Builders of low-voltage switchboards need a three-pole draw-out air circuit breaker, with its cradle, to switch and protect 630 A feeders. An electrician must be able to isolate, test and service a feeder while the busbars behind it stay live.

It must close and open by hand when the control supply is dead, always at the same speed whoever works it. A standing close command may close it only once. It must trip on overload, short circuit and earth fault, at adjustable settings, without outside power. With the door shut it moves between connected, test and disconnected, and it can't be closed in between. Live parts are covered when it is withdrawn. Drawn forward for service it must not tip, and a hoist must be able to take it. Control wiring parts by itself: 20 wires at first, with room for 50.

We expect 3,000 a year, for indoor switchrooms up to 40 °C, to IEC 60947-2.

| Subject | Target or limit |
|---|---|
| Busbars or lugs | 85 mm between phases, rows 105 mm apart, up to 50 mm wide, M12, flat or upright |
| Shelf | four M12 bolts, 206 x 200 mm |
| Door opening | 264 x 322 mm |
| Room, door shut, any position | 400 wide, 430 deep, 520 mm high |
| Mass with cradle | 75 kg at most |
| Insulation | 690 V, 12 kV impulse |
| Short circuit | breaks 85 kA at 400 V; carries 65 kA for 1 s |
| Mechanical life | 15,000 operations |
| Making ready to close | 8 s from 220 V AC; by hand 8 strokes of 150 N at most |
| Force to move between positions | 80 N by hand |
| Padlock | shackles of 4 to 7 mm |
| Front | IP20 |

## Design

**Where the mechanism can go**

The busbars fix the poles: 85 mm apart, with the two rows 105 mm apart. With insulation round them, the three poles fill a case 270 wide and 356 high. The mechanism needs about 78 by 266. Beside the poles, with 85 more for cradle and racking pins, the width becomes 433 against 400. Above them, the height becomes 622 against 520. So it stands in front of the poles, where handle and buttons also reach the door. The front half of the case is then the barrier between live poles and earthed steel, and insulating links carry the motion across it.

For the 12 kV impulse I keep 14 mm of air, or solid insulation, to earth and between poles. The case halves, chute housings and contact cages are BMC, which stands heat and arcs.

**Carrying the current and breaking it**

The bars are copper, 50 x 15: 630 A / 750 mm² = 0.84 A/mm². 

One solid moving contact per pole would be simpler. But contacts repel each other with the square of their current. Seven parallel fingers each carry a seventh, so their repulsion adds up to a seventh of the single contact's. Each finger has two springs and presses with about 100 N. Whether that and the push of the braids' loop hold it shut at the peak, 2.2 x 65 = 143 kA a pole, has to be worked out. Three 16 mm² braids feed each finger, 336 mm² a pole. At 65 kA that is 193 A/mm² for 1 s, a rise of about 300 K in a 40 °C room. Load current warms the braids beforehand, so their final temperature must be worked out from the temperature-rise test.

If one pair of tips did everything, the arc would eat the surface that carries the load current. So each finger's tungsten-copper tip has two lands. The arcing land meets first and parts last; when closed, it stands 3 mm clear and the main land carries the current. The open gap is 24 mm.

The arc runs up a steel horn into 14 steel plates. With runner and horn that makes 15 gaps, and at roughly 25 V each they give 375 V. The phase peak of a 400 V system is 327 V, but at 690 V it is 563 V. I therefore claim the breaking capacity at 400 V only.

For the relay, an iron-cored transformer of 3,150 turns gives 0.2 A at 630 A and needs no outside supply. Its core would saturate in a fault and measure wrongly, so a Rogowski coil beside it does the measuring.

**Storing the closing stroke**

A closing solenoid fails when the supply is dead, and a handle straight on the contacts closes as slowly as the hand. I store the stroke in two nested springs. They go from 300 to 960 N over 37 mm: 630 N x 0.037 m = 23 J. A cam compresses them and lets them go past its peak.

Charged, the springs put 960 x 79 / 40.6 = 1.9 kN on the cam roller. The cam rises 22.1 mm in 297°, or 4.3 mm per radian, so the shaft needs no more than about 8 N m before friction. At 170 mm up the handle that is 47 N; I allow double for friction. Each stroke turns the ratchet four teeth, 60°, and the latch waits at 325°: six strokes. The motor gives 0.03 N m, and four 5:1 stages at 80 % make that 15 N m at 72°/s. Charging takes 325 / 72 = 4.5 s. A sprag freewheel lets the handle run ahead of the gears.

The closed contacts and opening springs load the pole shaft with an estimated 50 N m. A latch directly on it, at 28 mm, would carry 1.8 kN, and at a friction of 0.15 would need 270 N to slide free. That is no push button. Instead a toggle goes past centre and hangs on a trip lever. A pawl holds this lever, and a half-moon shaft holds the pawl 56 mm from its pivot, where little force is left. Folding the toggle opens the poles even while they are being closed.

A pulse relay gives the closing coil one pulse per command. The green button works through a sliding finger that each shot draws away, so a held button can't close twice either.

**Moving the body onto live contacts**

Six clusters grip the stabs with 96 fingers of 35 N. On a 10.5° bevel with friction of 0.15 to 0.2, entry takes 96 x 35 x 0.34 to 0.40, or 1.1 to 1.3 kN. A lever that brought this down to 80 N would sweep over 700 mm for the 54 mm of travel, and the door is shut. A screw needs only a 16 mm hole. An M12 screw on a ball thrust bearing turns two forks against pins in the cradle, in 17 turns. At connected the pins stand on a round dwell, so a fault's push can't turn the forks.

Between positions a lock rides on the racking slide and holds the trip shaft turned, so the contacts can't stay closed. The body's side plates lift a shutter by 25 mm. With windows 20 mm high it would clear the oncoming stabs by only about 0.9 mm, and a stab that caught it could break the cover over live busbars. So the upper edges of its windows stand 2 mm higher. Across the ramp's slope of 61° that adds 2 x cos 61° = 1 mm, which makes 1.9; shut, the shutter still laps the screen's windows by 5.5 - 2 = 3.5 mm. The rear rollers run under lips on the rails, which stops the body tipping. For the hoist, the front is raised and the body drawn clear of the lips.

**Making 3,000 a year**

Large steel plates don't justify dies at this volume, so I laser-cut and bend them, and ream bearing holes after bending. Small repeated parts justify dies: 288,000 cluster fingers and 126,000 arc plates a year are blanked. Terminals, stubs and bars are forged copper with 3° of draft, milled where they mate, and silvered. BMC parts are compression-moulded, mostly with 0.5° or 1° of draft; terminal row, cover and relay case are injection-moulded. Pawls, cam and toggle links are case-hardened for the 15,000 operations. I buy the motor, freewheel, thrust bearing, limit switch, pulse relay, counter, display and standard fasteners.

**Order of assembly**

Tips are brazed and braids welded; the fingers go into their cages and the bars into the rear case. The front case closes over them. The mechanism is stacked on its left plate, closed with the right one and bolted on with the pole shaft. Relay, sensors, the left side plate with the racking drive, the motor and the right side plate follow, then deck, chutes and cover. The pole bearings are tightened after the side plates, so they line up with the shaft. The cradle is built separately, and the body is lowered into its rails with the front raised.

**Against the brief**

The changes named below, to the fascia's rim and width, the blade carrier's 50 seats, the motor's limit or freewheel, and the dampers, aren't yet in the model that follows, and must be made before its release.

- Busbars: met; 50 x 15 palms with a 13 mm hole, on a square screw pattern that turns 90°.
- Shelf: met, four 13 mm holes at 206 x 200 mm.
- Door: not shown; the fascia is 261.6 x 320.1 at its root, about 1 mm clear all round, but the body's side play leaves only (264 - 261.6) / 2 - 0.75 = 0.45 mm at the sides. The fascia must be narrower, by an amount that follows from the tolerances of door and cradle. At connected it stands at least 18 mm behind the door, a gap that the IP20 test must include. The test's 12.5 mm ball passes it, so IP20 is missed: the fascia needs a rim 14 mm high, with a 10 mm slot for the padlock's shackle; that leaves 18 - 14 = 4 mm, or 9 mm with the door 5 mm farther forward. How far in from the edge the rim must stand to clear the swinging door has to be worked out.
- Room: met, within 400 wide, 520 high and 430 deep; 356 over racking pins and earth bolt, 460 high, 372 deep, and 390 when disconnected, or at most 390 + 14 = 404 with the rim.
- Mass: met, 63 kg of the 75 allowed.
- Control wires: the first 20 met, with 22 wired. Room for 50: missed. The cradle has 55 terminals, but the body's blade carrier has seats for only 22, so more wires need a changed moulding. It must have 50 seats from the first; 25 of the 28 ways hold 25 x 2 = 50, so none need stand over its end screws. The moulding with all these seats and the ribs between them has to be worked out.
- Trips: ten dials set the relay, and the load current powers it; the smallest earth fault that still does so has to be worked out.
- Motor charging: met by calculation, 4.5 s against 8. By hand: six strokes; about 95 N, to be tested.
- Racking: estimated at 35 to 63 N on a 66 mm crank, to be tested.
- Padlock: shackles met, 8 mm hole; whether fingers still grip its tab beside the rim has to be tried.
- Impulse, both short-circuit duties, temperature rise, trip settings, life and, with the rim, IP20: to be tested.

These weak spots remain. If the limit switch fails, the motor can reach 25 N m, while the freewheel is rated at 17. Its current limit must come down to 17 N m, which still covers the 2 x 8 = 16 allowed for charging with friction, or a larger freewheel must go in. The opening buffers use an estimated 5.4° of the 6.5° there is, and the closing dampers up to 4 of 4.4 mm. That is too close for an estimate: the dampers need a larger area or a harder grade, and both sets a test. Some M3 to M5 threads sit in plain sheet, less than one diameter deep. Changing the motor means taking off the right side plate, which is workshop work.

design.py (build123d, millimetres) builds the pieces and their assembly, and ends with product, the parts list, where each made piece names the folder of its shop programs. Its other words: bodies: what moves as one, the first standing still; joins: how the copies of a body hold; joints: a tree, each at 0 in the pose drawn; stops: copies that meet at the end of a range; loops: pins that close a linkage; couples: gears, screws, belts and cables; followers: pushed along until they touch; springs: their two ends; order: each copy with the way it comes from, and how far; show: about six seconds of the product at work; stands: false if it is held, hung or bolted down; mounted: what a wall, door or bench holds; bends: pressed aside as the other moves; yearly: how many are made in a year; spec: the ratings, loads, sizes and flows of such a product; drives: what moves each axis; tools: tool points with their payload; harnesses: wires and cables with their ends, holds and runs, cut to length; tolerances: datums, sizes and fits that matter, by piece. Part 1 of 8:

FILE: design.py
"""Three-pole 630 A draw-out air circuit breaker: at TEST, contacts open, closing spring discharged."""
from math import acos, asin, atan2, cos, degrees, dist, pi, radians, sin, sqrt, tan

from build123d import *


CUT = Mode.SUBTRACT
SIDES = (-1, 1)


# ---------------------------------------------------------------- Plane geometry
# Points of the mechanism are (y, z); angles run from +y toward +z, which is a turn about +x.
def polar(centre, r, angle):
    return (centre[0] + r * cos(radians(angle)), centre[1] + r * sin(radians(angle)))


def heading(p, q):
    return degrees(atan2(q[1] - p[1], q[0] - p[0]))


def swung(p, centre, angle):
    return polar(centre, dist(centre, p), heading(centre, p) + angle)


def shifted(p, du, dv):
    return (p[0] + du, p[1] + dv)


def meet(p, r, q, s, side):
    """The point r from p and s from q, left (1) or right (-1) of the line from p to q."""
    d = dist(p, q)
    return polar(p, r, heading(p, q) + side * degrees(acos((r * r + d * d - s * s) / (2 * r * d))))


def swing(centre, p, q):
    return (heading(centre, q) - heading(centre, p) + 180) % 360 - 180


def span(middle, size):
    return (middle - size / 2, middle + size / 2)


def wide(size):
    return span(0, size)


def both(x):
    return (-x, x)


def grown(ends, by):
    return (ends[0] - by, ends[1] + by)


def sided(side, ends):
    return tuple(sorted(side * e for e in ends))


def grid(us, vs):
    return [(u, v) for u in us for v in vs]


# ---------------------------------------------------------------- Sizes
O = (0, 0)
DRAFT = 0.5
RIB_T = 5  # in the thermoset mouldings
POLE_PITCH = 85
POLES = (-POLE_PITCH, 0, POLE_PITCH)
LOWER_Z, UPPER_Z = 130, 235
STABS = grid(POLES, (LOWER_Z, UPPER_Z))
BAR_W, BAR_T, STAB_END, STAB_BEVEL = 50, 15, 257, (7, 1.3)
RACK_OUT, RACK_IN, RAIL_TRAVEL = -18, 36, 180  # from TEST to DISCONNECTED, to CONNECTED, and out for service

# Cradle
SHEET, BASE_T = 3, 4
CRADLE_IN = 156.5
CRADLE_OUT = CRADLE_IN + SHEET
CRADLE_FRONT, CRADLE_TOP, DEPTH = 48, 458, 368
WALL_Y, WALL_WEB, WALL_RIM, HOOD_TOP = (315, 320), 310, 295, 442
HOOD_Y, LINER_T, GAS_VENTS = (112, 294), 2, grid((186, 228, 270), (402,))
BARRIER_Y, BARRIER_FLANGE, BARRIER_GAP, BARRIER_SCREWS = (161, 165), 138, 1.2, grid(wide(80) + wide(240), (156,))
CRADLE_REAR, CROSS_BEAM_H, CROSS_BEAM_Z, CROSS_BEAM_HOLES = 343, 74, (41, 327, 405), grid((335,), wide(40))
CROSS_BEAM_SCREWS = [shifted(at, 0, z) for z in CROSS_BEAM_Z for at in CROSS_BEAM_HOLES]
BASE_SCREWS = grid((60, 100, 180, 300), (13,))
BASE_HOLES = grid(wide(206), (72, 272))
WALL_SCREWS = grid((305,), (120, 210, 300, 390))
HOOD_SCREWS = grid((140, 270), (426,))
LINER_RIVETS = grid(wide(270), (130, 276))
BEAM_T, BEAM_SCREWS = 2.5, [(78, 417), (95, 421)]
GUIDE_FRONT, GUIDE_L, GUIDE_SIZE, GUIDE_HOLES = (77, 31), 190, 10, (15, 95, 175)
GUIDE_SCREWS = [shifted(GUIDE_FRONT, dy, 0) for dy in GUIDE_HOLES]
RAIL_X, RAIL_T, RAIL_Z = 149.6, 8, (36, 70)
RAIL_TIE, RAIL_STOP, SIDE_PLAY, OVERRUN = (285, 77), (285, 48), 0.75, 0.5
RAIL_END, CATCH_T, CATCH_HOLE = 314, 0.6, (301.6, 62)
CATCH_RIVETS = grid((256, 266), CATCH_HOLE[1:])
ROLLER_D, ROLLER_SHANK, ROLLER_COLLAR = 16, 10, (20, 7)
LIP_H, LIP_LAP, LIP_PLAY, LOADING_GAP, NOSE_STEP, LOADING_TILT = 12, 6, 0.3, 17.5, 9, 7
ROLLERS = [(122, RAIL_Z[1] + ROLLER_D / 2), (203, RAIL_Z[1] + ROLLER_D / 2 - LIP_H)]
LIP_TIP = ROLLERS[1][0] + RACK_OUT - OVERRUN - LIP_LAP
LOADING_AT = LIP_TIP - LOADING_GAP / 2 - ROLLERS[1][0]  # from TEST to where the rear rollers drop into the rails
RACK_PIN, RACK_PIN_D, RACK_PIN_SEAT = (88, 103), 10, 10.5
PIN_BLOCK_T, PIN_BLOCK_Y, PIN_BLOCK_Z = 10, (60, 294), (86.7, 134)
BLOCK_SCREWS = grid((70, 130, 206, 282), (101, 124))
EARTH_BOLT, EARTH_SCREW, EARTH_Z, EARTH_T, EARTH_FINGERS = (280, 318), (280, 290), (275, 335), 3, 4

# Main disconnects and shutter
FORGE_DRAFT, PAD_R, POST_R, ROOT_R = 3, 4, 1, 2
TERMINAL_SCREWS = grid(wide(34), wide(34))
FLANGE, FLANGE_T, FLANGE_SEAT, FLANGE_BORE, PALM_HOLE = 64, 8, 3.2, 14.5, 16
GASKET_T, GASKET_SQUEEZE = 2, 0.4
JOINT_Y = WALL_Y[1] + GASKET_T - GASKET_SQUEEZE  # where copper meets copper
CONICAL_WASHER = (14, 6.4, 1.5)  # DIN 6796 for M6, pressed flat
STUB_BOSS, STUB_COLLAR, STUB_COLLAR_T = 46, (55, 62), 6
CLUSTER_Y, CLUSTER_FINGERS, CLUSTER_FINGER_T, CLUSTER_PITCH, CHEEK_T = 292, 8, 5, 5.1, 1.5
CLUSTER_W = CLUSTER_FINGERS * CLUSTER_PITCH + 0.2
CLUSTER_PINS = [(0, -25.84), (0, -14.5), (9, 0), (0, 14.5), (0, 25.84)]
CLUSTER_NOSE, CLUSTER_END, NOSE_R, STUB_END = 11.5, 16, 6, 3.5
LEAVES, LEAF_T, LEAF_SLOPE = 3, 0.5, 0.3
LEAF_PITCH = LEAF_T * sqrt(1 + LEAF_SLOPE ** 2)
SCREEN_Y, SHUTTER_Y, SHUTTER_LIFT, RAMP_RUN = (272.5, 274.5), (270.2, 272.3), 25, 14
SHUTTER_Z, SHUTTER_GUIDES = (86, 312), grid(wide(2 * POLE_PITCH), (185, 300))
SHUTTER_ROLLER, SHUTTER_SPRING_X, ANCHOR_BLOCK, SHUTTER_LOCK = (276.5, 190), 127, (118, 134), (0, 304)
EAR_H, EAR_BACK, TRACK_X, WINDOW_LEAD, WINDOW_RISE = 14, SHUTTER_ROLLER[0] + 5, (129.5, 133.5), 1, 2

# Control terminals
WAYS, WAY_PITCH = 28, 9.7
WAY_X = [(k - (WAYS - 1) / 2) * WAY_PITCH for k in range(WAYS)]
ROW_END = WAYS * WAY_PITCH / 2
ROW_Y, HOUSING_Z, MARKING_Z, MARKING_T = (62, 106), (395.5, 420), (397, 416), 0.5
TIERS = ((76, 435), (90, 451.5))  # face of the strip and height of its screw
STRIP_T, STRIP_HEAD, STRIP_SHANK, STRIP_REACH, WIPE_Z = 0.6, 7, 2.2, 16, 390
STRIP_LUGS, STRIP_LUG_Z = (1.2, -1.2), (398, 401)  # each tier's lug points to the middle of its wafer
SQUARE_NUT, SQUARE_NUT_T = 5.5, 1.8  # DIN 562 M3
ROW_RODS = grid((69, 99), (408,))
COMB_Z = (HOUSING_Z[1], 430, 444.5, 460)  # foot, floors of the two tiers, top
COMB_SCREWS = grid(both(WAY_X[-6]), (429,))
END_SCREW, END_HOLES = (148.5, 446.5), grid((145,), (424.5, 414.5))
END_FLANGE, END_SEAT = 4, ROW_Y[0] + 18
OPERATING_WAYS, RELAY_WAYS, AUX_WAYS = (1, 2, 3, 4), (9, 10, 11), (21, 22, 23, 24)
WIRED_WAYS = OPERATING_WAYS + RELAY_WAYS + AUX_WAYS
BLADE_W, BLADE_T, BLADE_L = 2.8, 0.8, 44  # tail: 2.8 x 0.8 spade
CARRIER_Y, CARRIER_FOOT = (46, 113), 375
BLADE_RIB_T, BLADE_RIB_H, BLADE_RIB_POINT, EAVES_Y = 1.5, 2.6, (0.4, 2), 47
SHANK_OFF = (STRIP_HEAD - STRIP_SHANK) / 2
BLADES = [(WAY_X[k] + dx, y + STRIP_REACH + 5 - BLADE_L) for k in WIRED_WAYS for dx, (y, _) in zip((-SHANK_OFF, WAY_PITCH / 2 - SHANK_OFF), TIERS)]

# Cover and what shows in it, as (x, z)
COVER_X, COVER_Y, COVER_Z, COVER_WALL = wide(288), (36, 120), (20, 392), 2.5
FASCIA_X, FASCIA_Z, FASCIA_R = wide(260), (33.5, 352), 11
TROUGH_END, SLEEVE_END, SKIRT_OPENING = 28, 38, 40
BEAD_W, BEAD_H, COVER_TAB, WELL_HOLE = 2.4, 2, (9.6, 15, 0.8), 8.3
FASCIA_RIBS_X, FASCIA_RIBS_Z, FASCIA_RIB_T, FASCIA_RIB_H = (-100, -39), (130, 200, 270, 335), 1.4, 7
COVER_SCREW, COVER_NOTCH, COVER_SEAT = (139.5, 203), 16.5, 56
BUTTON_X, BUTTON_SIZE, BUTTON_TRAVEL, BUTTON_TIP, WELL_Y = -16, 29, 4, 17.6, (13, 15)
STEM_X, BUTTON_SKIRT, CLOSE_TIP = -19, WELL_Y[0] - BUTTON_TRAVEL, 19.6
CLOSE_BUTTON, OPEN_BUTTON = (STEM_X, 213), (STEM_X, 164)
FLAG_WINDOWS = [(BUTTON_X, 259), (19.5, 259)]
COUNTER, RESET = (19.5, 293.5), (-75, 303)
KNOCK_OUTS = [((-16.5, 240), 7), ((3, 191), 7), ((36.5, 168), 34.5)]
LABEL_X, LABEL_Z, LABEL_SEAT = (-30.5, 34), (61.5, 140.5), 0.4
HANDLE_X, HANDLE_W, HANDLE_STROKE, GRIP_REAR, ARROW_Z = 75, 23.5, 67, 43, 275
GUARD_Y, GUARD_Z, GUARD_T, GUARD_SCREWS = 26, (215, 323.5), 3, grid((HANDLE_X, 90), (45.5,))
CRANK, GRIP_D, CRANK_GRIP_Y = (100.5, 59.5), 27, (3, 16, 60)  # front, widest, rear
RACK_X, RELEASE_BUTTON_D = -112, 20.6
RELEASE, RACK_SCREW, DIAL = (RACK_X, 107), (RACK_X, 84), (RACK_X, 53)
PADLOCK_Z, PADLOCK_T, DIAL_SWING = (126, 158), 5, 31
PADLOCK = (RACK_X, sum(PADLOCK_Z) / 2)
PADLOCK_TRAVEL, PADLOCK_HOLE = 9, 8

# Trip relay; x from its middle
RELAY_X, RELAY_W, RELAY_Y, RELAY_Z = -69.5, 50.6, (0.5, 50), (41.5, 264.5)
BOARD_Y, BOARD_T, BOARD_Z = 11, 1.6, (71, 262)
BOARD_SCREWS = grid(wide(34), (78, 162)) + grid(wide(38), (256,))
POWER_Y, POWER_Z, POWER_SCREWS = 40, (84, 250), [*grid(wide(35), (104, 226)), (0, 162)]
SENSOR_PLUG, CONTROL_PLUG, TRIP_PLUG = (0, 104), (8, 240), (-9, 240)  # Micro-Fit 3.0 headers
LINK_PLUGS, BATTERY_PLUG = [(0, 244), (0, 180)], (0, 84)  # JST PH headers
LINK_NETS = ("+3V3", "GND", "IA", "IB", "IC", "RAIL", "GND", "TRIP", "ALARM", "CHOP", "BUS_A", "BUS_B")
SENSOR_NETS = [f"{coil}{phase}{end}" for end in (1, 2) for phase in "ABC" for coil in ("FEED_", "SENSE_")]
CONTROL_NETS, TRIP_NETS = ("AUX24", "ALARM_COM", "BUS_A", "GND", "ALARM_NO", "BUS_B"), ("+24V", "COIL")
RELAY_SCREWS = grid((-5,), (145, 215))
LAMPS = grid([7 * k for k in range(-2, 3)], (255.5,))
DISPLAY = (0, 224)
KEYPAD_Y, KEYPAD_Z, KEY_POCKET = BOARD_Y - 1.5, (168, 198.5), 2.1
ROUND_KEYS, SQUARE_KEYS = grid((-13, 0, 13), (191,)), grid((-13, 0, 13), (176,))
SETTINGS = grid((-15, 0, 15), (147.5, 111)) + grid((-15, 0), (132, 95.5))
SETTING_TURN = 270
OPTION_SWITCH, TEST_SOCKET = (15, 133.5), (15, 97.5)
LID_HINGE, LID_W, DOOR_Z, SEAL_LUG = (2, 161.3), 46.2, (43.5, 68.5), grid(wide(4), (71.7,))
DOOR_NOTCH_X, DOOR_GROOVE_Z, PANEL_SEAM_Z = 13.5, 65, 87.5
LID_PIVOT_D, LID_PIVOT_L, LID_OPEN = 1.4, 0.8, 101
BATTERY, CELL_D, CELL_L = (11, 56), 14.5, 25  # 1/2 AA cell
DOOR_LEDGE, DOOR_CATCH_END, DOOR_CATCH_Z = 10.5, 13.3, BATTERY[1] + 6
CELL_BOX, CELL_WALL, CELL_BACK, CONTACT_T, CONTACT_W = 29, 1.8, 20, 0.3, 5

# Case, poles and chutes
CASE_X, CASE_Z, CASE_FRONT, CASE_SPLIT, CASE_REAR, CASE_WALL = 135, (24, 380), 122, 210, 233, 4
CHAMBER_W, CASE_RECESS, CHAMBER_FLOOR = 72, CASE_FRONT + 13, CASE_FRONT + 20
FRONT_RIBS_Z, REAR_RIBS_Z = (92, 122, 152), (47, 196, 294, 318, 342)
CASE_PINS, LABYRINTHS, BOLT_SLEEVE = grid((-POLE_PITCH / 2,), (44, 330)), ((80, 264), (280, 374)), (11, 12)
CASE_PLAY, CASE_BOLT_HOLE = 0.5, 7  # room for the two mouldings' shrinkage; ISO 273 coarse
LEDGE_X, LEDGE_Y, LEDGE_Z, CHUTE_RIBS_Z = wide(232), 113.5, 364, (310, 338)
BOLT_Z = (66, 272)
FRAME_BOLTS, CHEEK_BOLTS, TOP_BOLTS = grid(wide(100), BOLT_Z), grid(wide(240), BOLT_Z), grid(wide(256), (368,))
TAB_Y, BOLT_SEAT, WASHER_T = (221, 224), 218.4, 1.6
BAR_SCREWS = grid(wide(28), (95, 218))
ALL_BAR_SCREWS = [shifted(at, x, 0) for x in POLES for at in BAR_SCREWS]
SENSOR_SCREWS = grid(wide(POLE_PITCH), (LOWER_Z,))
FIXED_FACE, TIP_T, MAIN_LAND_T, ARCING_LAND, ARCING_GAP, HORN_TIP_T = 197.5, 2.5, 4, (28, 34), 3, 2
FINGER_FACE = FIXED_FACE - MAIN_LAND_T
HORN_FACE = FINGER_FACE + TIP_T + ARCING_GAP
PAD_Y, PAD_W, UPPER_PAD, LOWER_PAD, HORN_T = (FIXED_FACE + TIP_T, CASE_SPLIT), 64, (-25, 15), (-43, 15), 2.5
CAGE_PIVOT, FINGER_PIVOT, CAGE_PIN = (172, LOWER_Z), (189, 209), (155, 208)  # with the contacts closed
FINGERS, FINGER_T, FINGER_PITCH, FINGER_BACK, FINGER_TAIL, FINGER_REST = 7, 6, 6.2, 183, 190, -12.5
FINGER_PIN_D, FINGER_BOSS, FINGER_NECK, FINGER_SEAT, FINGER_SEAT_H = 10, 18, 186.5, FINGER_BACK + 2, 6.5
FINGER_X = [(k - (FINGERS - 1) / 2) * FINGER_PITCH for k in range(FINGERS)]
CAGE_IN, CAGE_W, CAGE_PARTING = FINGERS * FINGER_PITCH + 0.2, 60, 166
CAGE_TOP, CAGE_PLATE_T, CAGE_SCREWS, SHIELD_T = [(163, 245), (188, 244.5)], 2.5, grid((175,), (150, 180, 210)), 0.5
GAS_SHIELD_W, GAS_SHIELD_Z = CHAMBER_W + 1, (142, 244.5)
CONTACT_SPRING_Z, CONTACT_SPRING_L = (224, 236), 21.5
FINGER_SEATS = [swung((FINGER_SEAT, z), FINGER_PIVOT, FINGER_REST) for z in CONTACT_SPRING_Z]  # in the cage, with the fingers on their stop
CAGE_SEATS = [shifted(at, -CONTACT_SPRING_L, 0) for at in FINGER_SEATS]
TONGUE_W, TONGUE_END = CAGE_IN - 0.4, CAGE_PIVOT[0] - 10
BRAID_D, BRAID_PITCH, BRAID_ROOT, BRAID_LENGTHS, TAIL_SLOPE = 5.7, 6.3, 169.5, (53.5, 51, 49.4), -16
CHUTE_Y, CHUTE_Z, SPLITTER_Z, SPLITTERS, SPLITTER_T, SPLITTER_PITCH = (127, 209), (281, 380), (292, 358), 14, 2, 4.6
GROOVE_Y = [133 + k * SPLITTER_PITCH for k in range(SPLITTERS + 1)]
CHUTE_SCREWS, CHUTE_MOUTH, BAFFLE_T, FILTER_T, CHUTE_LID_T, CHUTE_SCREW_SEAT = grid(wide(40), (120, 221)), 65, 8, 1.5, 8, 4.8
CHUTE_LID_W = 76
CHUTE_INSERTS = [shifted(at, x, 0) for x in POLES for at in CHUTE_SCREWS]
INSERT_D, INSERT_L, INSERT_HOLE, INSERT_TOP = 6.5, 8, 6, CASE_Z[1] - 1
BAFFLE_VENTS = [sum(CHUTE_Y) / 2 + 9 * k for k in range(-3, 4)]

# Current sensors; y from their floor
SENSOR_Y, SENSOR_COVER_Z = (CASE_SPLIT + CASE_WALL, CASE_REAR - 2), (103.5, 173.5)
SENSOR_SIZE, SENSOR_DEPTH, SENSOR_WALL = (73, 47), SENSOR_Y[1] - SENSOR_Y[0], 1.2
RING_EYE, RING_W, SUPPLY_Y, MEASURING_Y, SUPPLY_BUILD, MEASURING_BUILD = (54.5, 28.5), 7.5, (SENSOR_WALL, 10.2), (10.2, 16.2), 1.9, 1
SENSOR_PINS, SENSOR_PIN_Z, SENSOR_PIN_HOLE = grid((10,), [9.5 + 3.7 * (k - 1.5) for k in range(4)]), RING_EYE[1] / 2 + RING_W, 1.05

# Chassis
CHEEK_OUT = CASE_X + SHEET
MEMBER_SIZE, MEMBER_Z, MEMBER_HOLES, MEMBER_THREAD = (12, 30), (35, 357), wide(16), 12
MEMBER_Y = CASE_REAR + 0.2 + MEMBER_SIZE[0] / 2
MEMBER_SCREWS = [(MEMBER_Y, z + dz) for z, dz in grid(MEMBER_Z, MEMBER_HOLES)]
FEET, FOOT_L, FOOT_SEAT, FOOT_OUT = grid((84, 200), (27,)), 30, 6.5, 10
DECK_Z, DECK_FRONT = (290, 292), 20
DECK_SCREWS, CARRIER_SCREWS = grid((72, 102), (303,)), grid((72, 102), (380,))
BRACKET_RIVETS = grid((70, 81), (COVER_SCREW[1],))
RELAY_BRACKET_SCREWS = grid((69,), (183, 221))
LIFTING_STUD, POLE_BEARING_T = (150, 355), 5

# Mechanism
FRAME_IN, FRAME_T = 35, 4
FRAME_OUT = FRAME_IN + FRAME_T
PIVOT_D, PAWL_PIN_D, PAWL_COLLAR_D, TRIP_BEARING_D, TRIP_BEARING_W = 12, 14, 17, 19, 5
FRAME_SPACERS = [(26, 50), (72, 40), (98, 281)]
LINK_T, LINK_X, POLE_LINK_T, POLE_LINK_X, LEVER_X, FLAG_X = 4, 6.2, 5, 10.9, 11, 31.5
CAMSHAFT, SHAFT_D, SPACER_D, CAM_T = (58, 116), 16, 20, 10
KEY_W, KEYWAY_TOP, KEYWAY_R = 5, 10.5, 0.5
CAM_BASE, CAM_PEAK, CAM_CORNER, PEAK_AT, CHARGED_AT, CORNER_AT, CAM_ROLLER_R = 10.5, 32.6, 31.2, 315, 325, 330, 8
RISE_AT, DROP_END, CAM_EASE = 18, 24, 0.15
LEVER_PIVOT, LEVER_ARM, CAM_RELIEF = (30, 158), 42, 2.5  # the dampers stop the roller that far from the cam
CAM_ROLLER = meet(LEVER_PIVOT, LEVER_ARM, CAMSHAFT, CAM_BASE + CAM_RELIEF + CAM_ROLLER_R, -1)
LEVER_SWING = swing(LEVER_PIVOT, CAM_ROLLER, meet(LEVER_PIVOT, LEVER_ARM, CAMSHAFT, CAM_PEAK + CAM_ROLLER_R, -1))
SPRING_PIN, SPRING_SEAT, SEAT_T, SEAT_TENON = polar(LEVER_PIVOT, 83, 10), (112.5, 42), 8, (94, 117)
SPRING_PIN_CHARGED = swung(SPRING_PIN, LEVER_PIVOT, LEVER_SWING)
FLAG_PIN, FLAG_PIN_D = polar(LEVER_PIVOT, 40, 10), 6
SPRING_PIN_D, SPRING_ROLLER_D, CAP_HEAD, CAP_FLANGE, CAP_L = 10, 20, 17, 4, 51.8
YOKE_T, STIRRUP_T, DAMPER_SIZE, DAMPER_H, DAMPER_WASHER_T = 8, 6, (17, 22), 14, 4
TIE_RODS = [(24 * side, SPRING_SEAT[0] - 10 * side) for side in SIDES]  # (x, y)
SPRING_D, SPRING_PILOT, PILOT_H, SPRING_SLEEVE, GUIDE_D, GUIDE_SPIGOT = 38, 27, 3, 18, 12, 14
SPRING_TOP = (SPRING_SEAT[0], SPRING_PIN[1] - SPRING_ROLLER_D / 2 - CAP_HEAD)
DAMPER_Z = SPRING_TOP[1] + CAP_FLANGE + YOKE_T
POLE_SHAFT, POLE_SHAFT_D, CRANK_R, POLE_SWING, HEEL_R, CRANK_EYES = (110, 238), 20, 30, 45, 24, (8, 15, 6)
BUFFER_SIZE, BUFFER_T, BUFFER_Z, HEEL_FLAT, STRIKER_T = (26, 18), 14, POLE_SHAFT[1] + HEEL_R, 2, 4
BUFFER_SEAT = POLE_SHAFT[0] + HEEL_FLAT + STRIKER_T + BUFFER_T
POLE_BEARING_SCREWS = [shifted(POLE_SHAFT, 0, dz) for dz in wide(36)]
CRANK_OPEN = polar(POLE_SHAFT, CRANK_R, -90)
CRANK_CLOSED = swung(CRANK_OPEN, POLE_SHAFT, POLE_SWING)
POLE_CREST = 1.4  # so much further while the toggle passes its centre
POLE_LINK = dist(CRANK_CLOSED, CAGE_PIN)
CAGE_PIN_OPEN = meet(CAGE_PIVOT, dist(CAGE_PIVOT, CAGE_PIN), CRANK_OPEN, POLE_LINK, -1)
CAGE_OPEN = swing(CAGE_PIVOT, CAGE_PIN, CAGE_PIN_OPEN)
FINGER_PIVOT_OPEN = swung(FINGER_PIVOT, CAGE_PIVOT, CAGE_OPEN)
TRIP_PIVOT, TRIP_RIM, HANGER_LATCHED = (72, 238), 28, (61, 194)
SHORT_LINK, LONG_LINK, KNEE_R, LINK_R, KNEE_RUN = 30, 44.5, 7, 6.8, 4
KNEE_CLOSED = meet(HANGER_LATCHED, SHORT_LINK, CRANK_CLOSED, LONG_LINK, 1)  # 5 past centre
KNEE_FOLDED = meet(HANGER_LATCHED, SHORT_LINK, CRANK_OPEN, LONG_LINK, -1)
LEVER_EDGE = heading(LEVER_PIVOT, KNEE_CLOSED) - degrees(asin((KNEE_R + KNEE_RUN) / dist(LEVER_PIVOT, KNEE_CLOSED)))  # it pushes the knee 1 past centre; the contact springs do the rest
_flat = swung(CRANK_OPEN, LEVER_PIVOT, -LEVER_EDGE)
KNEE = swung((_flat[0] - sqrt(LONG_LINK ** 2 - (_flat[1] - LEVER_PIVOT[1] - KNEE_R) ** 2), LEVER_PIVOT[1] + KNEE_R), LEVER_PIVOT, LEVER_EDGE)  # tripped: it lies on the drive lever
HANGER = meet(TRIP_PIVOT, dist(TRIP_PIVOT, HANGER_LATCHED), KNEE, SHORT_LINK, -1)
TRIP_RESET = swing(TRIP_PIVOT, HANGER, HANGER_LATCHED)
TOGGLE_FOLDED, TOGGLE_STRAIGHT = (heading(HANGER_LATCHED, knee) - heading(HANGER, KNEE) - TRIP_RESET for knee in (KNEE_FOLDED, KNEE_CLOSED))
TOGGLE_STOP = swung(shifted(HANGER_LATCHED, 16, LINK_R + 3), HANGER_LATCHED, heading(HANGER_LATCHED, KNEE_CLOSED))
PAWL_PIVOT, TOOTH_R, NOTCH_AT = (31, 222), 3, 160
TOOTH = polar(TRIP_PIVOT, TRIP_RIM - 1, NOTCH_AT)
PAWL_LIFT = swing(PAWL_PIVOT, TOOTH, meet(PAWL_PIVOT, dist(PAWL_PIVOT, TOOTH), TRIP_PIVOT, TRIP_RIM + TOOTH_R, 1))
CLOSE_SHAFT, TRIP_SHAFT, RELEASE_D, RELEASE_TURN, BEAK_GAP, HALF_MOON_W = (24, 202), (30, 278), 10, 17, 0.6, 6.4
BLOCK_X, BLOCK_T, FLAG_PEG = -28.3, 3, polar(TRIP_PIVOT, 26, 166)
ROCKER_X, CLOSE_PIN_X, CLOSING_PAWL_X, TRIP_SPRING_X = -21.2, -16.8, 42.1, 24
CLOSING_FINGER_WAY, CLOSING_FINGER_TIP, CLOSING_FINGER_LIFT, FINGER_GUIDE_X, FINGER_SPRING_L = 96, 6.2, 4.7, 4.8, 8  # drawn down, with the spring discharged
FINGER_BAR_D, FINGER_BAR_DROP, FINGER_GUIDE_HEAD, HOOK_Y = 7, 19.6, (6.4, 1.5), (9, 34)
FINGER_BAR = polar(CLOSE_SHAFT, -FINGER_BAR_DROP, CLOSING_FINGER_WAY)
FINGER_SPRING_ENDS = [polar(FINGER_BAR, -FINGER_BAR_D / 2 - run, CLOSING_FINGER_WAY) for run in (FINGER_SPRING_L, 0)]
CLOSING_COIL, SHUNT_COIL, ACTUATOR = (48, CLOSE_SHAFT[0] + 10), (14, TRIP_SHAFT[0] + 10), (RESET[0], TRIP_SHAFT[0] + 10)  # (x, y)
COIL_SCREWS, COIL_STROKE, PLUNGER_GAP = grid((0,), wide(16)), 3.2, 4
COUNTER_SCREWS = grid(span(COUNTER[0], 18), (307,))
LIMIT_PLUNGER, LIMIT_HOLES, SWITCH_CAM_X, SWITCH_LOBE = 3.7, [(-11, -5), (11, 5)], -28.4, (31.5, 34.7)
LIMIT_SWITCH = shifted(CAMSHAFT, 45, -LIMIT_PLUNGER)
LIMIT_SCREWS = [shifted(LIMIT_SWITCH, *swung(at, O, 90)) for at in LIMIT_HOLES]
RATCHET_X, RATCHET_TEETH, RATCHET_ROOT, RATCHET_TIP, FIRST_TOOTH = 52.5, 24, 23, 27, 55
STOP_PIN_CHARGED = polar(CAMSHAFT, 17, 62)
STOP_PIN = swung(STOP_PIN_CHARGED, CAMSHAFT, -CHARGED_AT)
DRIVE_PAWL, PAWL_POST, PAWL_LASH = polar(CAMSHAFT, 36, 20), shifted(CAMSHAFT, 26, 21), 3.5
HOLDING_TURN = 14 * 360 / RATCHET_TEETH + PAWL_LASH  # while the holding pawl bears, the drive pawl has its lash to drop in
HOLDING_PAWL, HOLDING_POST = swung(DRIVE_PAWL, CAMSHAFT, HOLDING_TURN), swung(PAWL_POST, CAMSHAFT, HOLDING_TURN)
HANDLE_LEVER_X, GRIP_PINS = (66, 71), [(13, 280), (15, 200)]
HANDLE_LEVER_T = HANDLE_LEVER_X[1] - HANDLE_LEVER_X[0]
STUD_SHOULDER, STUD_JOURNAL, RIVET_H, STOP_D, PAWL_EYE = 8, 8.2, 1.5, 12, 8

# Spring posts and what hangs between them
POST_D, LATCH_SPAN, CROSS_PIN_NECK = 3, 27, 16.3
DRIVE_SPRING_X, HOLDING_SPRING_X, CLOSING_SPRING_X, RETURN_SPRING_X, LOCK_SPRING_X = 61.5, 43.5, 49.2, 8, -130
PAWL_ANCHOR, HOLDING_ANCHOR = polar(PAWL_POST, LATCH_SPAN, -112), polar(HOLDING_POST, LATCH_SPAN, HOLDING_TURN + 160)
CLOSING_POST, CLOSING_STEM = (38, 185), (34.6, 42)
CLOSING_STOP = (CLOSING_STEM[1] + POST_D / 2, 196)
CLOSING_ANCHOR = polar(CLOSING_POST, LATCH_SPAN, 5)
CLOSE_SHAFT_EYE, TRIP_SHAFT_EYE = polar(CLOSE_SHAFT, CROSS_PIN_NECK, RELEASE_TURN / 2), polar(TRIP_SHAFT, CROSS_PIN_NECK, RELEASE_TURN / 2 - 90)
CLOSE_SHAFT_ANCHOR, TRIP_SHAFT_ANCHOR = polar(CLOSE_SHAFT_EYE, LATCH_SPAN + 0.9, 90), polar(TRIP_SHAFT_EYE, LATCH_SPAN + 0.5, RELEASE_TURN / 2)
OPENING_POST_LATCHED, TRIP_POST_LATCHED = (41, 256), polar(TRIP_PIVOT, 16, 73)
OPENING_POST, TRIP_POST = swung(OPENING_POST_LATCHED, PAWL_PIVOT, PAWL_LIFT), swung(TRIP_POST_LATCHED, TRIP_PIVOT, -TRIP_RESET)
RETURN_SPAN = dist(OPENING_POST, TRIP_POST)
SHUTTER_ANCHOR = shifted(SHUTTER_ROLLER, 0, -RETURN_SPAN)
HANDLE_STOP = swung(DRIVE_PAWL, CAMSHAFT, -degrees(asin((PAWL_EYE + STOP_D / 2) / dist(CAMSHAFT, DRIVE_PAWL))))
HANDLE_HEEL = swung(meet(CAMSHAFT, 31, HANDLE_STOP, STOP_D / 2 + 4.5, -1), CAMSHAFT, -HANDLE_STROKE)
HANDLE_POST, HANDLE_ANCHOR, HANDLE_SPRING_X, OPENING_SPRING_X = polar(CAMSHAFT, 18, 52), (114, 130), 80, 22.7

# Racking drive
CROSS_SHAFT, CROSS_D, CROSS_NECK, CROSS_FLATS, FORK_SEAT, FORK_X = (85, 81), 14, 12, 10, 13, (138.5, 144.5)
FORK_WAY = heading(CROSS_SHAFT, RACK_PIN)
FORK_HUB, FORK_ROOT, FORK_CORNER_R, FORK_CORNER_AT, FORK_DWELL, FORK_HOOK = 24, (21.5, 0), 3, -18.5, 4, -36
PIN_OUT, PIN_IN = (shifted(RACK_PIN, -s, 0) for s in (RACK_OUT, RACK_IN))  # the cradle's pin, seen from the body
FORK_OUT, FORK_IN = -38.5, swing(CROSS_SHAFT, RACK_PIN, PIN_IN) - FORK_CORNER_AT + FORK_DWELL
RACK_LEVER_PIN = polar(CROSS_SHAFT, 17, 90 - (FORK_OUT + FORK_IN) / 2)
RACK_LEVER_T, RACK_LEVER_GAP, RACK_LEVER_SEAT, RACK_JOURNAL = 6, 0.3, 10, 8
NUT_OUT, NUT_IN = (swung(RACK_LEVER_PIN, CROSS_SHAFT, a)[0] - RACK_LEVER_PIN[0] for a in (FORK_OUT, FORK_IN))
RACK_FRONT, RACK_REAR, RACK_WEB, NUT_Y, SLIDE_X, LEAD = (23, 27), (73.3, 77.3), (-100, -96), (54, 65), (-126.5, -121.5), 1.75
RACK_T, RACK_BEND, NUT_BEVEL, RACK_END_PLAY = RACK_WEB[1] - RACK_WEB[0], 3.2, 2.5, 0.35
(NUT_SCREW, NUT_PIN), SLIDE_T = grid((sum(NUT_Y) / 2,), span(RACK_SCREW[1], 20)), SLIDE_X[1] - SLIDE_X[0]
TAB_SPRING_D, TAB_SPRING_Y, TAB_TONGUE = 8, (RACK_FRONT[1], 52), (12, 3.6)
RACK_STANDOFFS, STANDOFF_D, STANDOFF_SHANK, STANDOFF_HEAD, STANDOFF_THREAD = [(48, 32), (50, 166), (63, 32), (62, 146)], 14, 8, 11, 13
LOCK_PIVOT, LOCK_PIN, LOCK_TOOTH, LOCK_POST = (49, 124), (31, RELEASE[1]), (80, 108), (49, 135)
LOCK_ANCHOR, LOCK_LEAN, LOCK_TOOTH_W, LOCK_NOTCH = polar(LOCK_POST, LATCH_SPAN, -10), 22, 3, 6
INTERLOCK_X, INTERLOCK_PIN, INTERLOCK_TRAVEL = (-118.7, -116.7), shifted(TRIP_SHAFT, 11, 5.3), 3.7
DIAL_PIN_Y, DIAL_ARM, DIAL_PIN_D, DIAL_BALL = 62, 11.8, 2, 4
CRANK_ELBOW, CRANK_WRIST = 138, 72  # y of the folding crank's pins
CRANK_D, CRANK_HEX, CRANK_BIT, SOCKET_Y, SPINDLE_D, SPINDLE_END = 14, 8, 12, (6, 17), 10, 20
THRUST_BEARING = (26, 12, 9)  # 51101
CRANK_ARM_T, CRANK_ARM_W, CRANK_FOLD, DISC_SPRING_H = 4, 10, 105, 0.4
CLEVIS_DEPTH = (CRANK_ARM_W - CRANK_D * cos(radians(CRANK_FOLD))) / (2 * sin(radians(CRANK_FOLD)))
CLEVIS_W = CRANK_ARM_T + DISC_SPRING_H
SPINDLE_PIN, HOLDER_D, HOLDER_T, HOLDER_SEAT = (27, 4), 19, 6, 5

# Motor operator: four stages of 5:1, listed from the camshaft to the motor
PINION_TEETH, WHEEL_TEETH, PROFILE_SHIFT, BACKLASH, MODULES = 12, 60, 0.3, 0.04, (1, 0.8, 0.8, 0.6)
GEAR_WAYS, GEAR_AXES = (5, 115, 115, 12), [CAMSHAFT]
for _module, _way in zip(MODULES, GEAR_WAYS):
    GEAR_AXES.append(polar(GEAR_AXES[-1], _module * (PINION_TEETH + WHEEL_TEETH) / 2, _way))
LAYSHAFTS, MOTOR = GEAR_AXES[1:-1], GEAR_AXES[-1]
GEARBOX_X, FREEWHEEL_X, FREEWHEEL_D, FREEWHEEL_BORE, LOW_KEY = (104, CASE_X), (108.5, 119.5), 35, 15, (-8.6, -5.6)  # seat of a CSK15P; key DIN 6885-3
WHEEL_X, PINION_X = [(109, 119), (120, 125), (125.5, 130.5), (120, 125)], [(108.1, 120), (119.7, 125.5), (125, 130.9), (118, 125)]
JOURNAL_D, JOURNAL_L, GEAR_BUSH_D, END_BUSH_D, WHEEL_BORE, PILLAR_END = 5, 4, 8, 19, 7, 8
BUSH_COVER_T = 0.25
MOTOR_X, MOTOR_SHAFT_D, MOTOR_BOSS = (44, GEARBOX_X[0] - BUSH_COVER_T), 3.175, 17.5
MOTOR_BOLTS, MOTOR_SCREWS = [polar(MOTOR, r, 120) for r in wide(29)], [(50, 153), (112, 147), (111, 186)]
PILLAR_D, GEAR_WALL, WHEEL_ROOM = 10, 1.6, [module * (WHEEL_TEETH / 2 + 1) + 1 for module in MODULES]

# Closing coil, shunt coil and trip actuator; z from the deck
YOKE_H, YOKE_W, YOKE_BACK, CORE_D, ARMATURE_D, ARMATURE_NECK, PLUNGER_D, PLUNGER_GRIP = 55, 24, 13, 9, 8.8, 7, 4, 8
COIL_POLE, SHIM_T, COIL_SPRING_SEAT, ACTUATOR_POLE, MAGNET_D, MAGNET_T = 20, 0.2, 10, 42, 12, 2
BACK_STOP_T = 2
MAGNET_STACK = 2 * MAGNET_T  # with the head of its pole
BOBBIN_TOP, BOBBIN_W, BOBBIN_TUBE, FLANGES, SHORT_BOBBIN = YOKE_H - SHEET, 18, 11.6, (1.6, 3.6), 28
COIL_TABS = (18.5, BOBBIN_TOP - FLANGES[1] / 2)  # (y, z)
RESET_TRAVEL, RESET_PROUD, RESET_COLLAR, RESET_OVERTRAVEL, RESET_HUB = 5, 4, 16, 1, (11, 21)
RESET_NOSE = (5.6, RESET[1] - DECK_Z[1] + 0.5)  # the pressed pin's edge, from the armature's axis and the deck
RESET_SLOPE = (COIL_STROKE + RESET_OVERTRAVEL) / RESET_TRAVEL
CONE_FOOT, CONE_RIM = (shifted(RESET_NOSE, run, run * RESET_SLOPE - RESET_OVERTRAVEL) for run in (-0.2, RESET_TRAVEL + 0.2))
RESET_SEAT, RESET_SPIGOT = 6, (3, 3.5)

# Wiring
TAB_T, TAB_L, TAB_ROOT, TAB_PITCH = 0.8, 7, 4, 8  # DIN 46244 tabs, 2.8 or 4.8 wide
MOTOR_TABS, LIMIT_NOSE, LIMIT_TABS = (MOTOR_X[0] + 5, *shifted(MOTOR, 0, 24)), -FRAME_T - 1, wide(6)
PULSE_RELAY, PULSE_RELAY_SIZE, PULSE_TABS_Z = (-21, 46), (36, 30, 22), 12  # on the deck
GROMMETS, GROMMET_HOLE = [(-50, 68), (-50, 86), (50, 86)], 11
DECK_TIES, PLATE_TIES, TIE_HOLES = grid((-80, -15, 26, 56), (102,)), [(68, 266), (86, 256), (96, 165)], wide(8.5)
LEAD_WAY = (-131.5, 163)  # the sensors' leads pass the case in a groove that the left cheek closes
CHEEK_TIE = (110, LEAD_WAY[1])

# Auxiliary switch: three cells, each with a make and a break contact; x and y from its middle
AUX_SWITCH, AUX_CELL, AUX_STROKE, AUX_GAP, AUX_WIPE = (90, 66.5), 20, 5, 3, 1.5
AUX_CELLS, AUX_SCREWS = (-AUX_CELL, 0, AUX_CELL), grid(wide(AUX_CELL), (0,))
AUX_X, AUX_Y, AUX_WALL, AUX_FLOOR, AUX_SPLIT, AUX_RIDGE, AUX_BOSS = wide(57.6), (-22.5, 13), 2.2, 254, 261.5, DECK_Z[1] + 1, 8.5
AUX_FOOT, AUX_ROOF, AUX_AXIS = AUX_FLOOR - 2, DECK_Z[0] - 2, 258
AUX_TAB, AUX_TAB_W, AUX_TAB_SEAT, AUX_TIP_D, AUX_TIP_T = (6.2, 11.9), 4, 1, 3, 0.8
BREAK_Y = AUX_TAB[1] - TAB_T - 2 * AUX_TIP_T
MAKE_Y = AUX_GAP - BREAK_Y
TINE_W, TINE_POCKET, PLUNGER_STOP, PLUNGER_SEAT, PUSH_BAR, BRIDGE_SPRING_L = 7.6, 4.4, -15, -9.4, (22, 24.7), 6
TINE_TOP, TINE_HOLLOW = AUX_AXIS + AUX_TAB_W / 2 + 0.1, (13.4, PUSH_BAR[0])

# Standard parts: head diameter and height; E-clips by groove: outside and thickness
PAN = {3: (5.6, 2.4), 4: (8, 3.1), 5: (9.5, 3.7), 6: (12, 4.6), 2.9: (5.5, 2.4), 3.5: (6.6, 2.9), 4.2: (8, 3.5), 4.8: (9.1, 4)}
BUTTON_HEADS = {4: (7.6, 2.2, 2.5), 5: (9.5, 2.75, 3), 6: (10.5, 3.3, 4)}
SUNK_HEAD = 11.2
NUTS = {4: (7, 3.2), 6: (10, 5.2), 8: (13, 6.8)}
PRESS_NUTS = {4: (7, 3.2, 5.5), 5: (8, 4, 6.5), 6: (10, 5, 8)}  # across flats, height, hole in the sheet
NUT_SHANK, CLINCH_HOLE, CLINCH_NUT = 0.9, 6.4, (-2.2, 2)
CLIPS = {4: (9, 0.7), 5: (11, 0.7), 6: (12, 0.7), 8: (16, 1), 12: (23, 1.3)}
FIT, TIGHT = 0.06, 0.03  # off a running shaft; onto a pressed one
SNUG, SNUG_SOFT = 0.02, 0.05  # off the hole of a pressed dowel, in metal and in plastics
BARB = 0.15
POST_HOLE = POST_D - SNUG


# ---------------------------------------------------------------- Sketches and features
def oblong(u, v, r=0):
    with BuildSketch() as s:
        with Locations((sum(u) / 2, sum(v) / 2)):
            RectangleRounded(u[1] - u[0], v[1] - v[0], r) if r else Rectangle(u[1] - u[0], v[1] - v[0])
    return s.sketch


def pads(places, w, h, r=0):
    with BuildSketch() as s:
        with Locations(*places):
            RectangleRounded(w, h, r) if r else Rectangle(w, h)
    return s.sketch


def discs(places, d):
    with BuildSketch() as s:
        with Locations(*places):
            Circle(d / 2)
    return s.sketch


def hexagon(flats):
    with BuildSketch() as s:
        RegularPolygon(flats / 2, 6, major_radius=False)
    return s.sketch


def outline(*corners):
    """A polygon; a third number rounds that corner."""
    with BuildSketch() as s:
        Polygon(*[c[:2] for c in corners], align=None)
        for u, v, r in (c for c in corners if len(c) > 2):
            fillet(s.vertices().sort_by_distance((u, v, 0))[0], r)
    return s.sketch


def mirrored(*half):
    """A polygon from the corners on one side of its second axis."""
    return outline(*half, *[(-u, *rest) for u, *rest in half[::-1]])


def lever(*eyes):
    """Round eyes (place, radius), each joined to the next by tangents."""
    with BuildSketch() as s:
        for (p, r), (q, t) in zip(eyes, eyes[1:]):
            way, flank = heading(p, q), degrees(acos((r - t) / dist(p, q)))
            with BuildLine():
                ThreePointArc(polar(p, r, way + flank), polar(p, r, way + 180), polar(p, r, way - flank))
                Line(polar(p, r, way - flank), polar(q, t, way - flank))
                ThreePointArc(polar(q, t, way - flank), polar(q, t, way), polar(q, t, way + flank))
                Line(polar(q, t, way + flank), polar(p, r, way + flank))
            make_face()
    return s.sketch


def slot(p, q, width):
    return lever((p, width / 2), (q, width / 2))


def blended(sketch, r):
    """The sketch with its inside corners rounded."""
    probe = discs([O], 0.2)
    return fillet([v for v in sketch.vertices() if (sketch & Pos(v) * probe).area > 0.55 * probe.area], r)


def folded(t, r, *path):
    """The section of sheet t thick, bent with inside radius r along its middle line."""
    ways = [heading(p, q) for p, q in zip(path, path[1:])]
    left, right = [], []
    for p, before, after in zip(path, [ways[0], *ways], [*ways, ways[-1]]):
        turn = (after - before + 180) % 360 - 180
        for edge, side in ((left, 1), (right, -1)):
            corner = polar(p, t / 2 / cos(radians(turn / 2)), before + turn / 2 + 90 * side)
            edge.append((*corner, r if turn * side > 0 else r + t) if abs(turn) > 0.01 else corner)
    return outline(*right, *left[::-1])


def gear(module, teeth, hobbed=True):
    """Involute teeth of 20 degrees, the first along the first axis; or their blank."""
    shift, pitch, step = PROFILE_SHIFT if teeth == PINION_TEETH else -PROFILE_SHIFT, module * teeth / 2, 360 / teeth
    base, tip, root = pitch * cos(radians(20)), pitch + module * (1 + shift), pitch + module * (shift - 1.25)
    if not hobbed:
        return discs([O], 2 * tip)

    def involute(r):
        pressure = acos(min(1, base / r))
        return tan(pressure) - pressure

    half = (pi / 2 + 2 * shift * tan(radians(20)) - BACKLASH / module) / teeth + involute(pitch)
    flank = [(r, degrees(half - involute(r))) for r in (tip - 0.39 * module * k for k in range(6))]
    lead, trail, following = ([polar(O, r, middle + side * angle) for r, angle in flank] for middle, side in ((0, -1), (0, 1), (step, -1)))
    with BuildLine(mode=Mode.PRIVATE) as tooth:
        Spline(lead)
        ThreePointArc(lead[0], (tip, 0), trail[0])
        Spline(trail)
        ThreePointArc(trail[-1], polar(O, root, step / 2), following[-1])
    with BuildSketch() as s:
        make_face([Rot(0, 0, k * step) * edge for k in range(teeth) for edge in tooth.edges()])
    return s.sketch


def about(pivot, sketch):
    """The sketch with its origin moved to the pivot."""
    return Pos(-pivot[0], -pivot[1]) * sketch


def prism(axis, sketch, ends, mode=Mode.ADD, draft=0):
    """Extrudes a sketch in (y, z), (x, z) or (x, y) along the third axis; draft narrows it toward the second end."""
    way = Vector(*(float(axis == a) for a in "xyz"))
    plane = {"x": Plane.YZ, "y": Plane.XZ, "z": Plane.XY}[axis]
    run = way * (ends[1] - ends[0])
    faces = [f if f.normal_at().dot(run) > 0 else -f for f in (Pos(way * ends[0]) * (plane * sketch)).faces()]
    extrude(faces, amount=run.length, taper=draft, mode=mode)


def cored(axis, sketch, ends, draft, r=0.5):
    """A moulded pocket, whose floor at the second end is blended into its walls."""
    with BuildPart(mode=Mode.PRIVATE) as core:
        prism(axis, sketch, ends, draft=draft)
        fillet(core.edges().group_by(getattr(Axis, axis.upper()))[-(ends[1] > ends[0])], r)
    add(core.part, mode=CUT)


def block(x, y, z, mode=Mode.ADD):
    prism("z", oblong(x, y), z, mode)


def drill(axis, places, d, ends=wide(1000)):
    prism(axis, discs(places, d), ends, CUT)


def turned(axis, start, *steps):
    """A stepped round on the axis: each step is (diameter, where it ends)."""
    for d, end in steps:
        prism(axis, discs([O], d), (start, end))
        start = end


def grooves(axis, size, *places):
    """Grooves for DIN 6799 E-clips, by their middles."""
    for at in places:
        prism(axis, discs([O], CLIPS[size][0]) - discs([O], size), span(at, CLIPS[size][1] + 0.05), CUT)


def hook_grooves(d):
    """The opening springs' hooks lie in these."""
    for x in both(OPENING_SPRING_X):
        prism("x", discs([O], d + 1) - discs([O], d - 1.4), span(x, 2.5), CUT)


def beside(face, size, side=1):
    """The middle of an E-clip that lies against a face."""
    return face + side * (CLIPS[size][1] / 2 + 0.05)


def plate(sketch, t, *holes):
    """A flat piece, t thick along x; holes are (places, diameter)."""
    with BuildPart() as p:
        prism("x", sketch, wide(t))
        for places, d in holes:
            drill("x", places, d)
    return p.part


def sleeve(outer, bore, length):
    return plate(discs([O], outer), length, ([O], bore))


def from_pivot(pivot, *places):
    return [(u - pivot[0], v - pivot[1]) for u, v in places]

# ---------------------------------------------------------------- Standard parts
def make_pan_screw(d, length):
    """ISO 7045, or a tapping screw where d is no metric size."""
    head, high = PAN[d]
    with BuildPart() as p:
        turned("z", -length, (d, 0), (head, high))
        fillet(p.edges().sort_by(Axis.Z)[-1], high * 0.55)
        if d % 1:
            chamfer(p.edges().sort_by(Axis.Z)[0], d * 0.35)
        prism("z", pads([O], head * 0.5, d * 0.2) + pads([O], d * 0.2, head * 0.5), (high * 0.4, high), CUT)
    return p.part


def make_cap_screw(length):
    """ISO 4762 M6."""
    with BuildPart() as p:
        turned("z", -length, (6, 0), (10, 6))
        chamfer(p.edges().sort_by(Axis.Z)[-1], 0.5)
        prism("z", hexagon(5), (2.7, 6), CUT)
    return p.part


def make_button_screw(length, d=5):
    """ISO 7380."""
    head, high, socket = BUTTON_HEADS[d]
    crown, rim = (0.63 * socket, high), (head / 2, 0.4)
    with BuildPart() as p:
        with BuildSketch(Plane.XZ):
            with BuildLine():
                Polyline(crown, (0, high), (0, -length), (d / 2, -length), (d / 2, 0), (head / 2, 0), rim)
                RadiusArc(rim, crown, -1.1 * d)
            make_face()
        revolve(axis=Axis.Z)
        prism("z", hexagon(socket), (0.3 * high, high), CUT)
    return p.part


def make_sunk_screw(length):
    """ISO 10642 M5."""
    with BuildPart() as p:
        revolve(Plane.XZ * outline(O, (0, -length), (2.5, -length), (2.5, (5 - SUNK_HEAD) / 2), (SUNK_HEAD / 2, 0)), Axis.Z)
        prism("z", hexagon(3), (-2, 0), CUT)
    return p.part


def make_earth_bolt():
    """ISO 4017 M8 x 25."""
    with BuildPart() as p:
        turned("z", -25, (8, 0))
        prism("z", hexagon(13), (0, 5.3))
    return p.part


def make_nut(d):
    with BuildPart() as p:
        prism("z", hexagon(NUTS[d][0]), (0, NUTS[d][1]))
        drill("z", [O], d)
    return p.part


def make_clinch_nut():
    """Self-clinching, M5: low enough to pass the ends of the terminal row."""
    with BuildPart() as p:
        turned("z", CLINCH_NUT[0], (CLINCH_HOLE + 0.1, 0), (8.7, CLINCH_NUT[1]))
        drill("z", [O], 5)
    return p.part


def make_press_nut(d):
    """Its knurled shank is pressed into the back of a sheet."""
    flats, high, hole = PRESS_NUTS[d]
    with BuildPart() as p:
        prism("z", hexagon(flats), (0, high))
        turned("z", -NUT_SHANK, (hole + 0.1, 0))
        drill("z", [O], d)
    return p.part


def make_square_nut():
    with BuildPart() as p:
        block(wide(SQUARE_NUT), wide(SQUARE_NUT), (0, SQUARE_NUT_T))
        drill("z", [O], 3)
    return p.part


def make_ring(outer, bore, length):
    with BuildPart() as p:
        turned("z", 0, (outer, length))
        drill("z", [O], bore)
    return p.part


def make_disc_spring():
    """DIN 2093 B 8, pressed from 0.55 to its fitted height: 95 N."""
    with BuildPart() as p:
        revolve(Plane.XZ * outline((4, 0), (4, 0.3), (2.1, DISC_SPRING_H), (2.1, DISC_SPRING_H - 0.3)), Axis.Z)
    return p.part


def make_dowel(d, length):
    with BuildPart() as p:
        turned("z", 0, (d, length))
        chamfer(p.edges().filter_by(GeomType.CIRCLE), 0.2)
    return p.part


def neck_from_end(d):
    return 2 * d / 3


def make_necked_pin(d, length):
    """DIN 1469: a spring's hook lies in the neck, which is the origin."""
    with BuildPart() as p:
        add(Pos(0, 0, neck_from_end(d) - length) * make_dowel(d, length))
        Torus(d / 2, d / 5, mode=CUT)
    return p.part


def make_rivet(d, grip):
    head, high = 1.75 * d, 0.6 * d
    with BuildPart() as p:
        turned("z", -grip - high, (head, -grip), (d, 0), (head, high))
        rims = p.edges().filter_by(GeomType.CIRCLE).sort_by(Axis.Z)
        fillet([rims[0], rims[-1]], high - 0.1)
    return p.part


def make_clip(size):
    """DIN 6799, open toward +x."""
    outer, t = CLIPS[size]
    with BuildPart() as p:
        turned("z", 0, (outer, t))
        drill("z", [O], size)
        block((0, outer), wide(0.8 * size), (0, t), CUT)
    return p.part


def key(x, levels=(-10, -5), mode=Mode.ADD):
    """ISO 773, 5 x 5 x 10 with round ends, or its seat."""
    prism("z", slot((x - 2.5, 0), (x + 2.5, 0), KEY_W), levels, mode)


def make_key(*levels):
    with BuildPart() as p:
        key(0, *levels)
    return p.part


# ---------------------------------------------------------------- Cradle
def make_cradle_side():
    front, rear = CRADLE_FRONT, CRADLE_REAR
    with BuildPart() as p:
        prism("x", outline((front, 1, 2), (rear, 1, 2), (rear, CRADLE_TOP, 8), (ROW_Y[1], CRADLE_TOP, 5), (ROW_Y[1], 432, 2), (68, 425, 4),
                           (68, 360, 6), (front, 347, 8), (front, 285, 4), (95, 285, 6), (95, 254, 6), (front, 254, 8),
                           (front, 60, 4), (56, 47, 3), (68, 44, 2), (68, 35, 2), (front, 35, 3)), wide(SHEET))
        drill("x", BASE_SCREWS + BLOCK_SCREWS, 6.6)
        drill("x", BEAM_SCREWS + CROSS_BEAM_SCREWS + HOOD_SCREWS + WALL_SCREWS + GUIDE_SCREWS, 5.5)
        prism("x", slot(shifted(RAIL_STOP, 0.4 - RAIL_TRAVEL, 0), shifted(RAIL_STOP, -0.4, 0), 11), wide(SHEET), CUT)  # its ends stop the rail
        drill("x", CATCH_RIVETS, 3.1)
        drill("x", [RACK_PIN], RACK_PIN_SEAT + 0.2)
        drill("x", [EARTH_BOLT], 8.5)
        drill("x", [EARTH_SCREW], 4)
        drill("x", [(190, 362)], 25)  # for a lifting hook
        prism("x", pads(GAS_VENTS, 34, 14, 5), wide(SHEET), CUT)  # arc gas vents
    return p.part


def make_cradle_base():
    x, z = CRADLE_IN - BASE_T / 2, BASE_T / 2
    with BuildPart() as p:
        prism("y", folded(BASE_T, 4, (-x, 26), (-x, z), (x, z), (x, 26)), (CRADLE_FRONT, WALL_Y[0] - 0.5))
        drill("x", BASE_SCREWS, PRESS_NUTS[6][2])
        drill("z", BASE_HOLES, 13)  # M12 into the switchboard's shelf
    return p.part
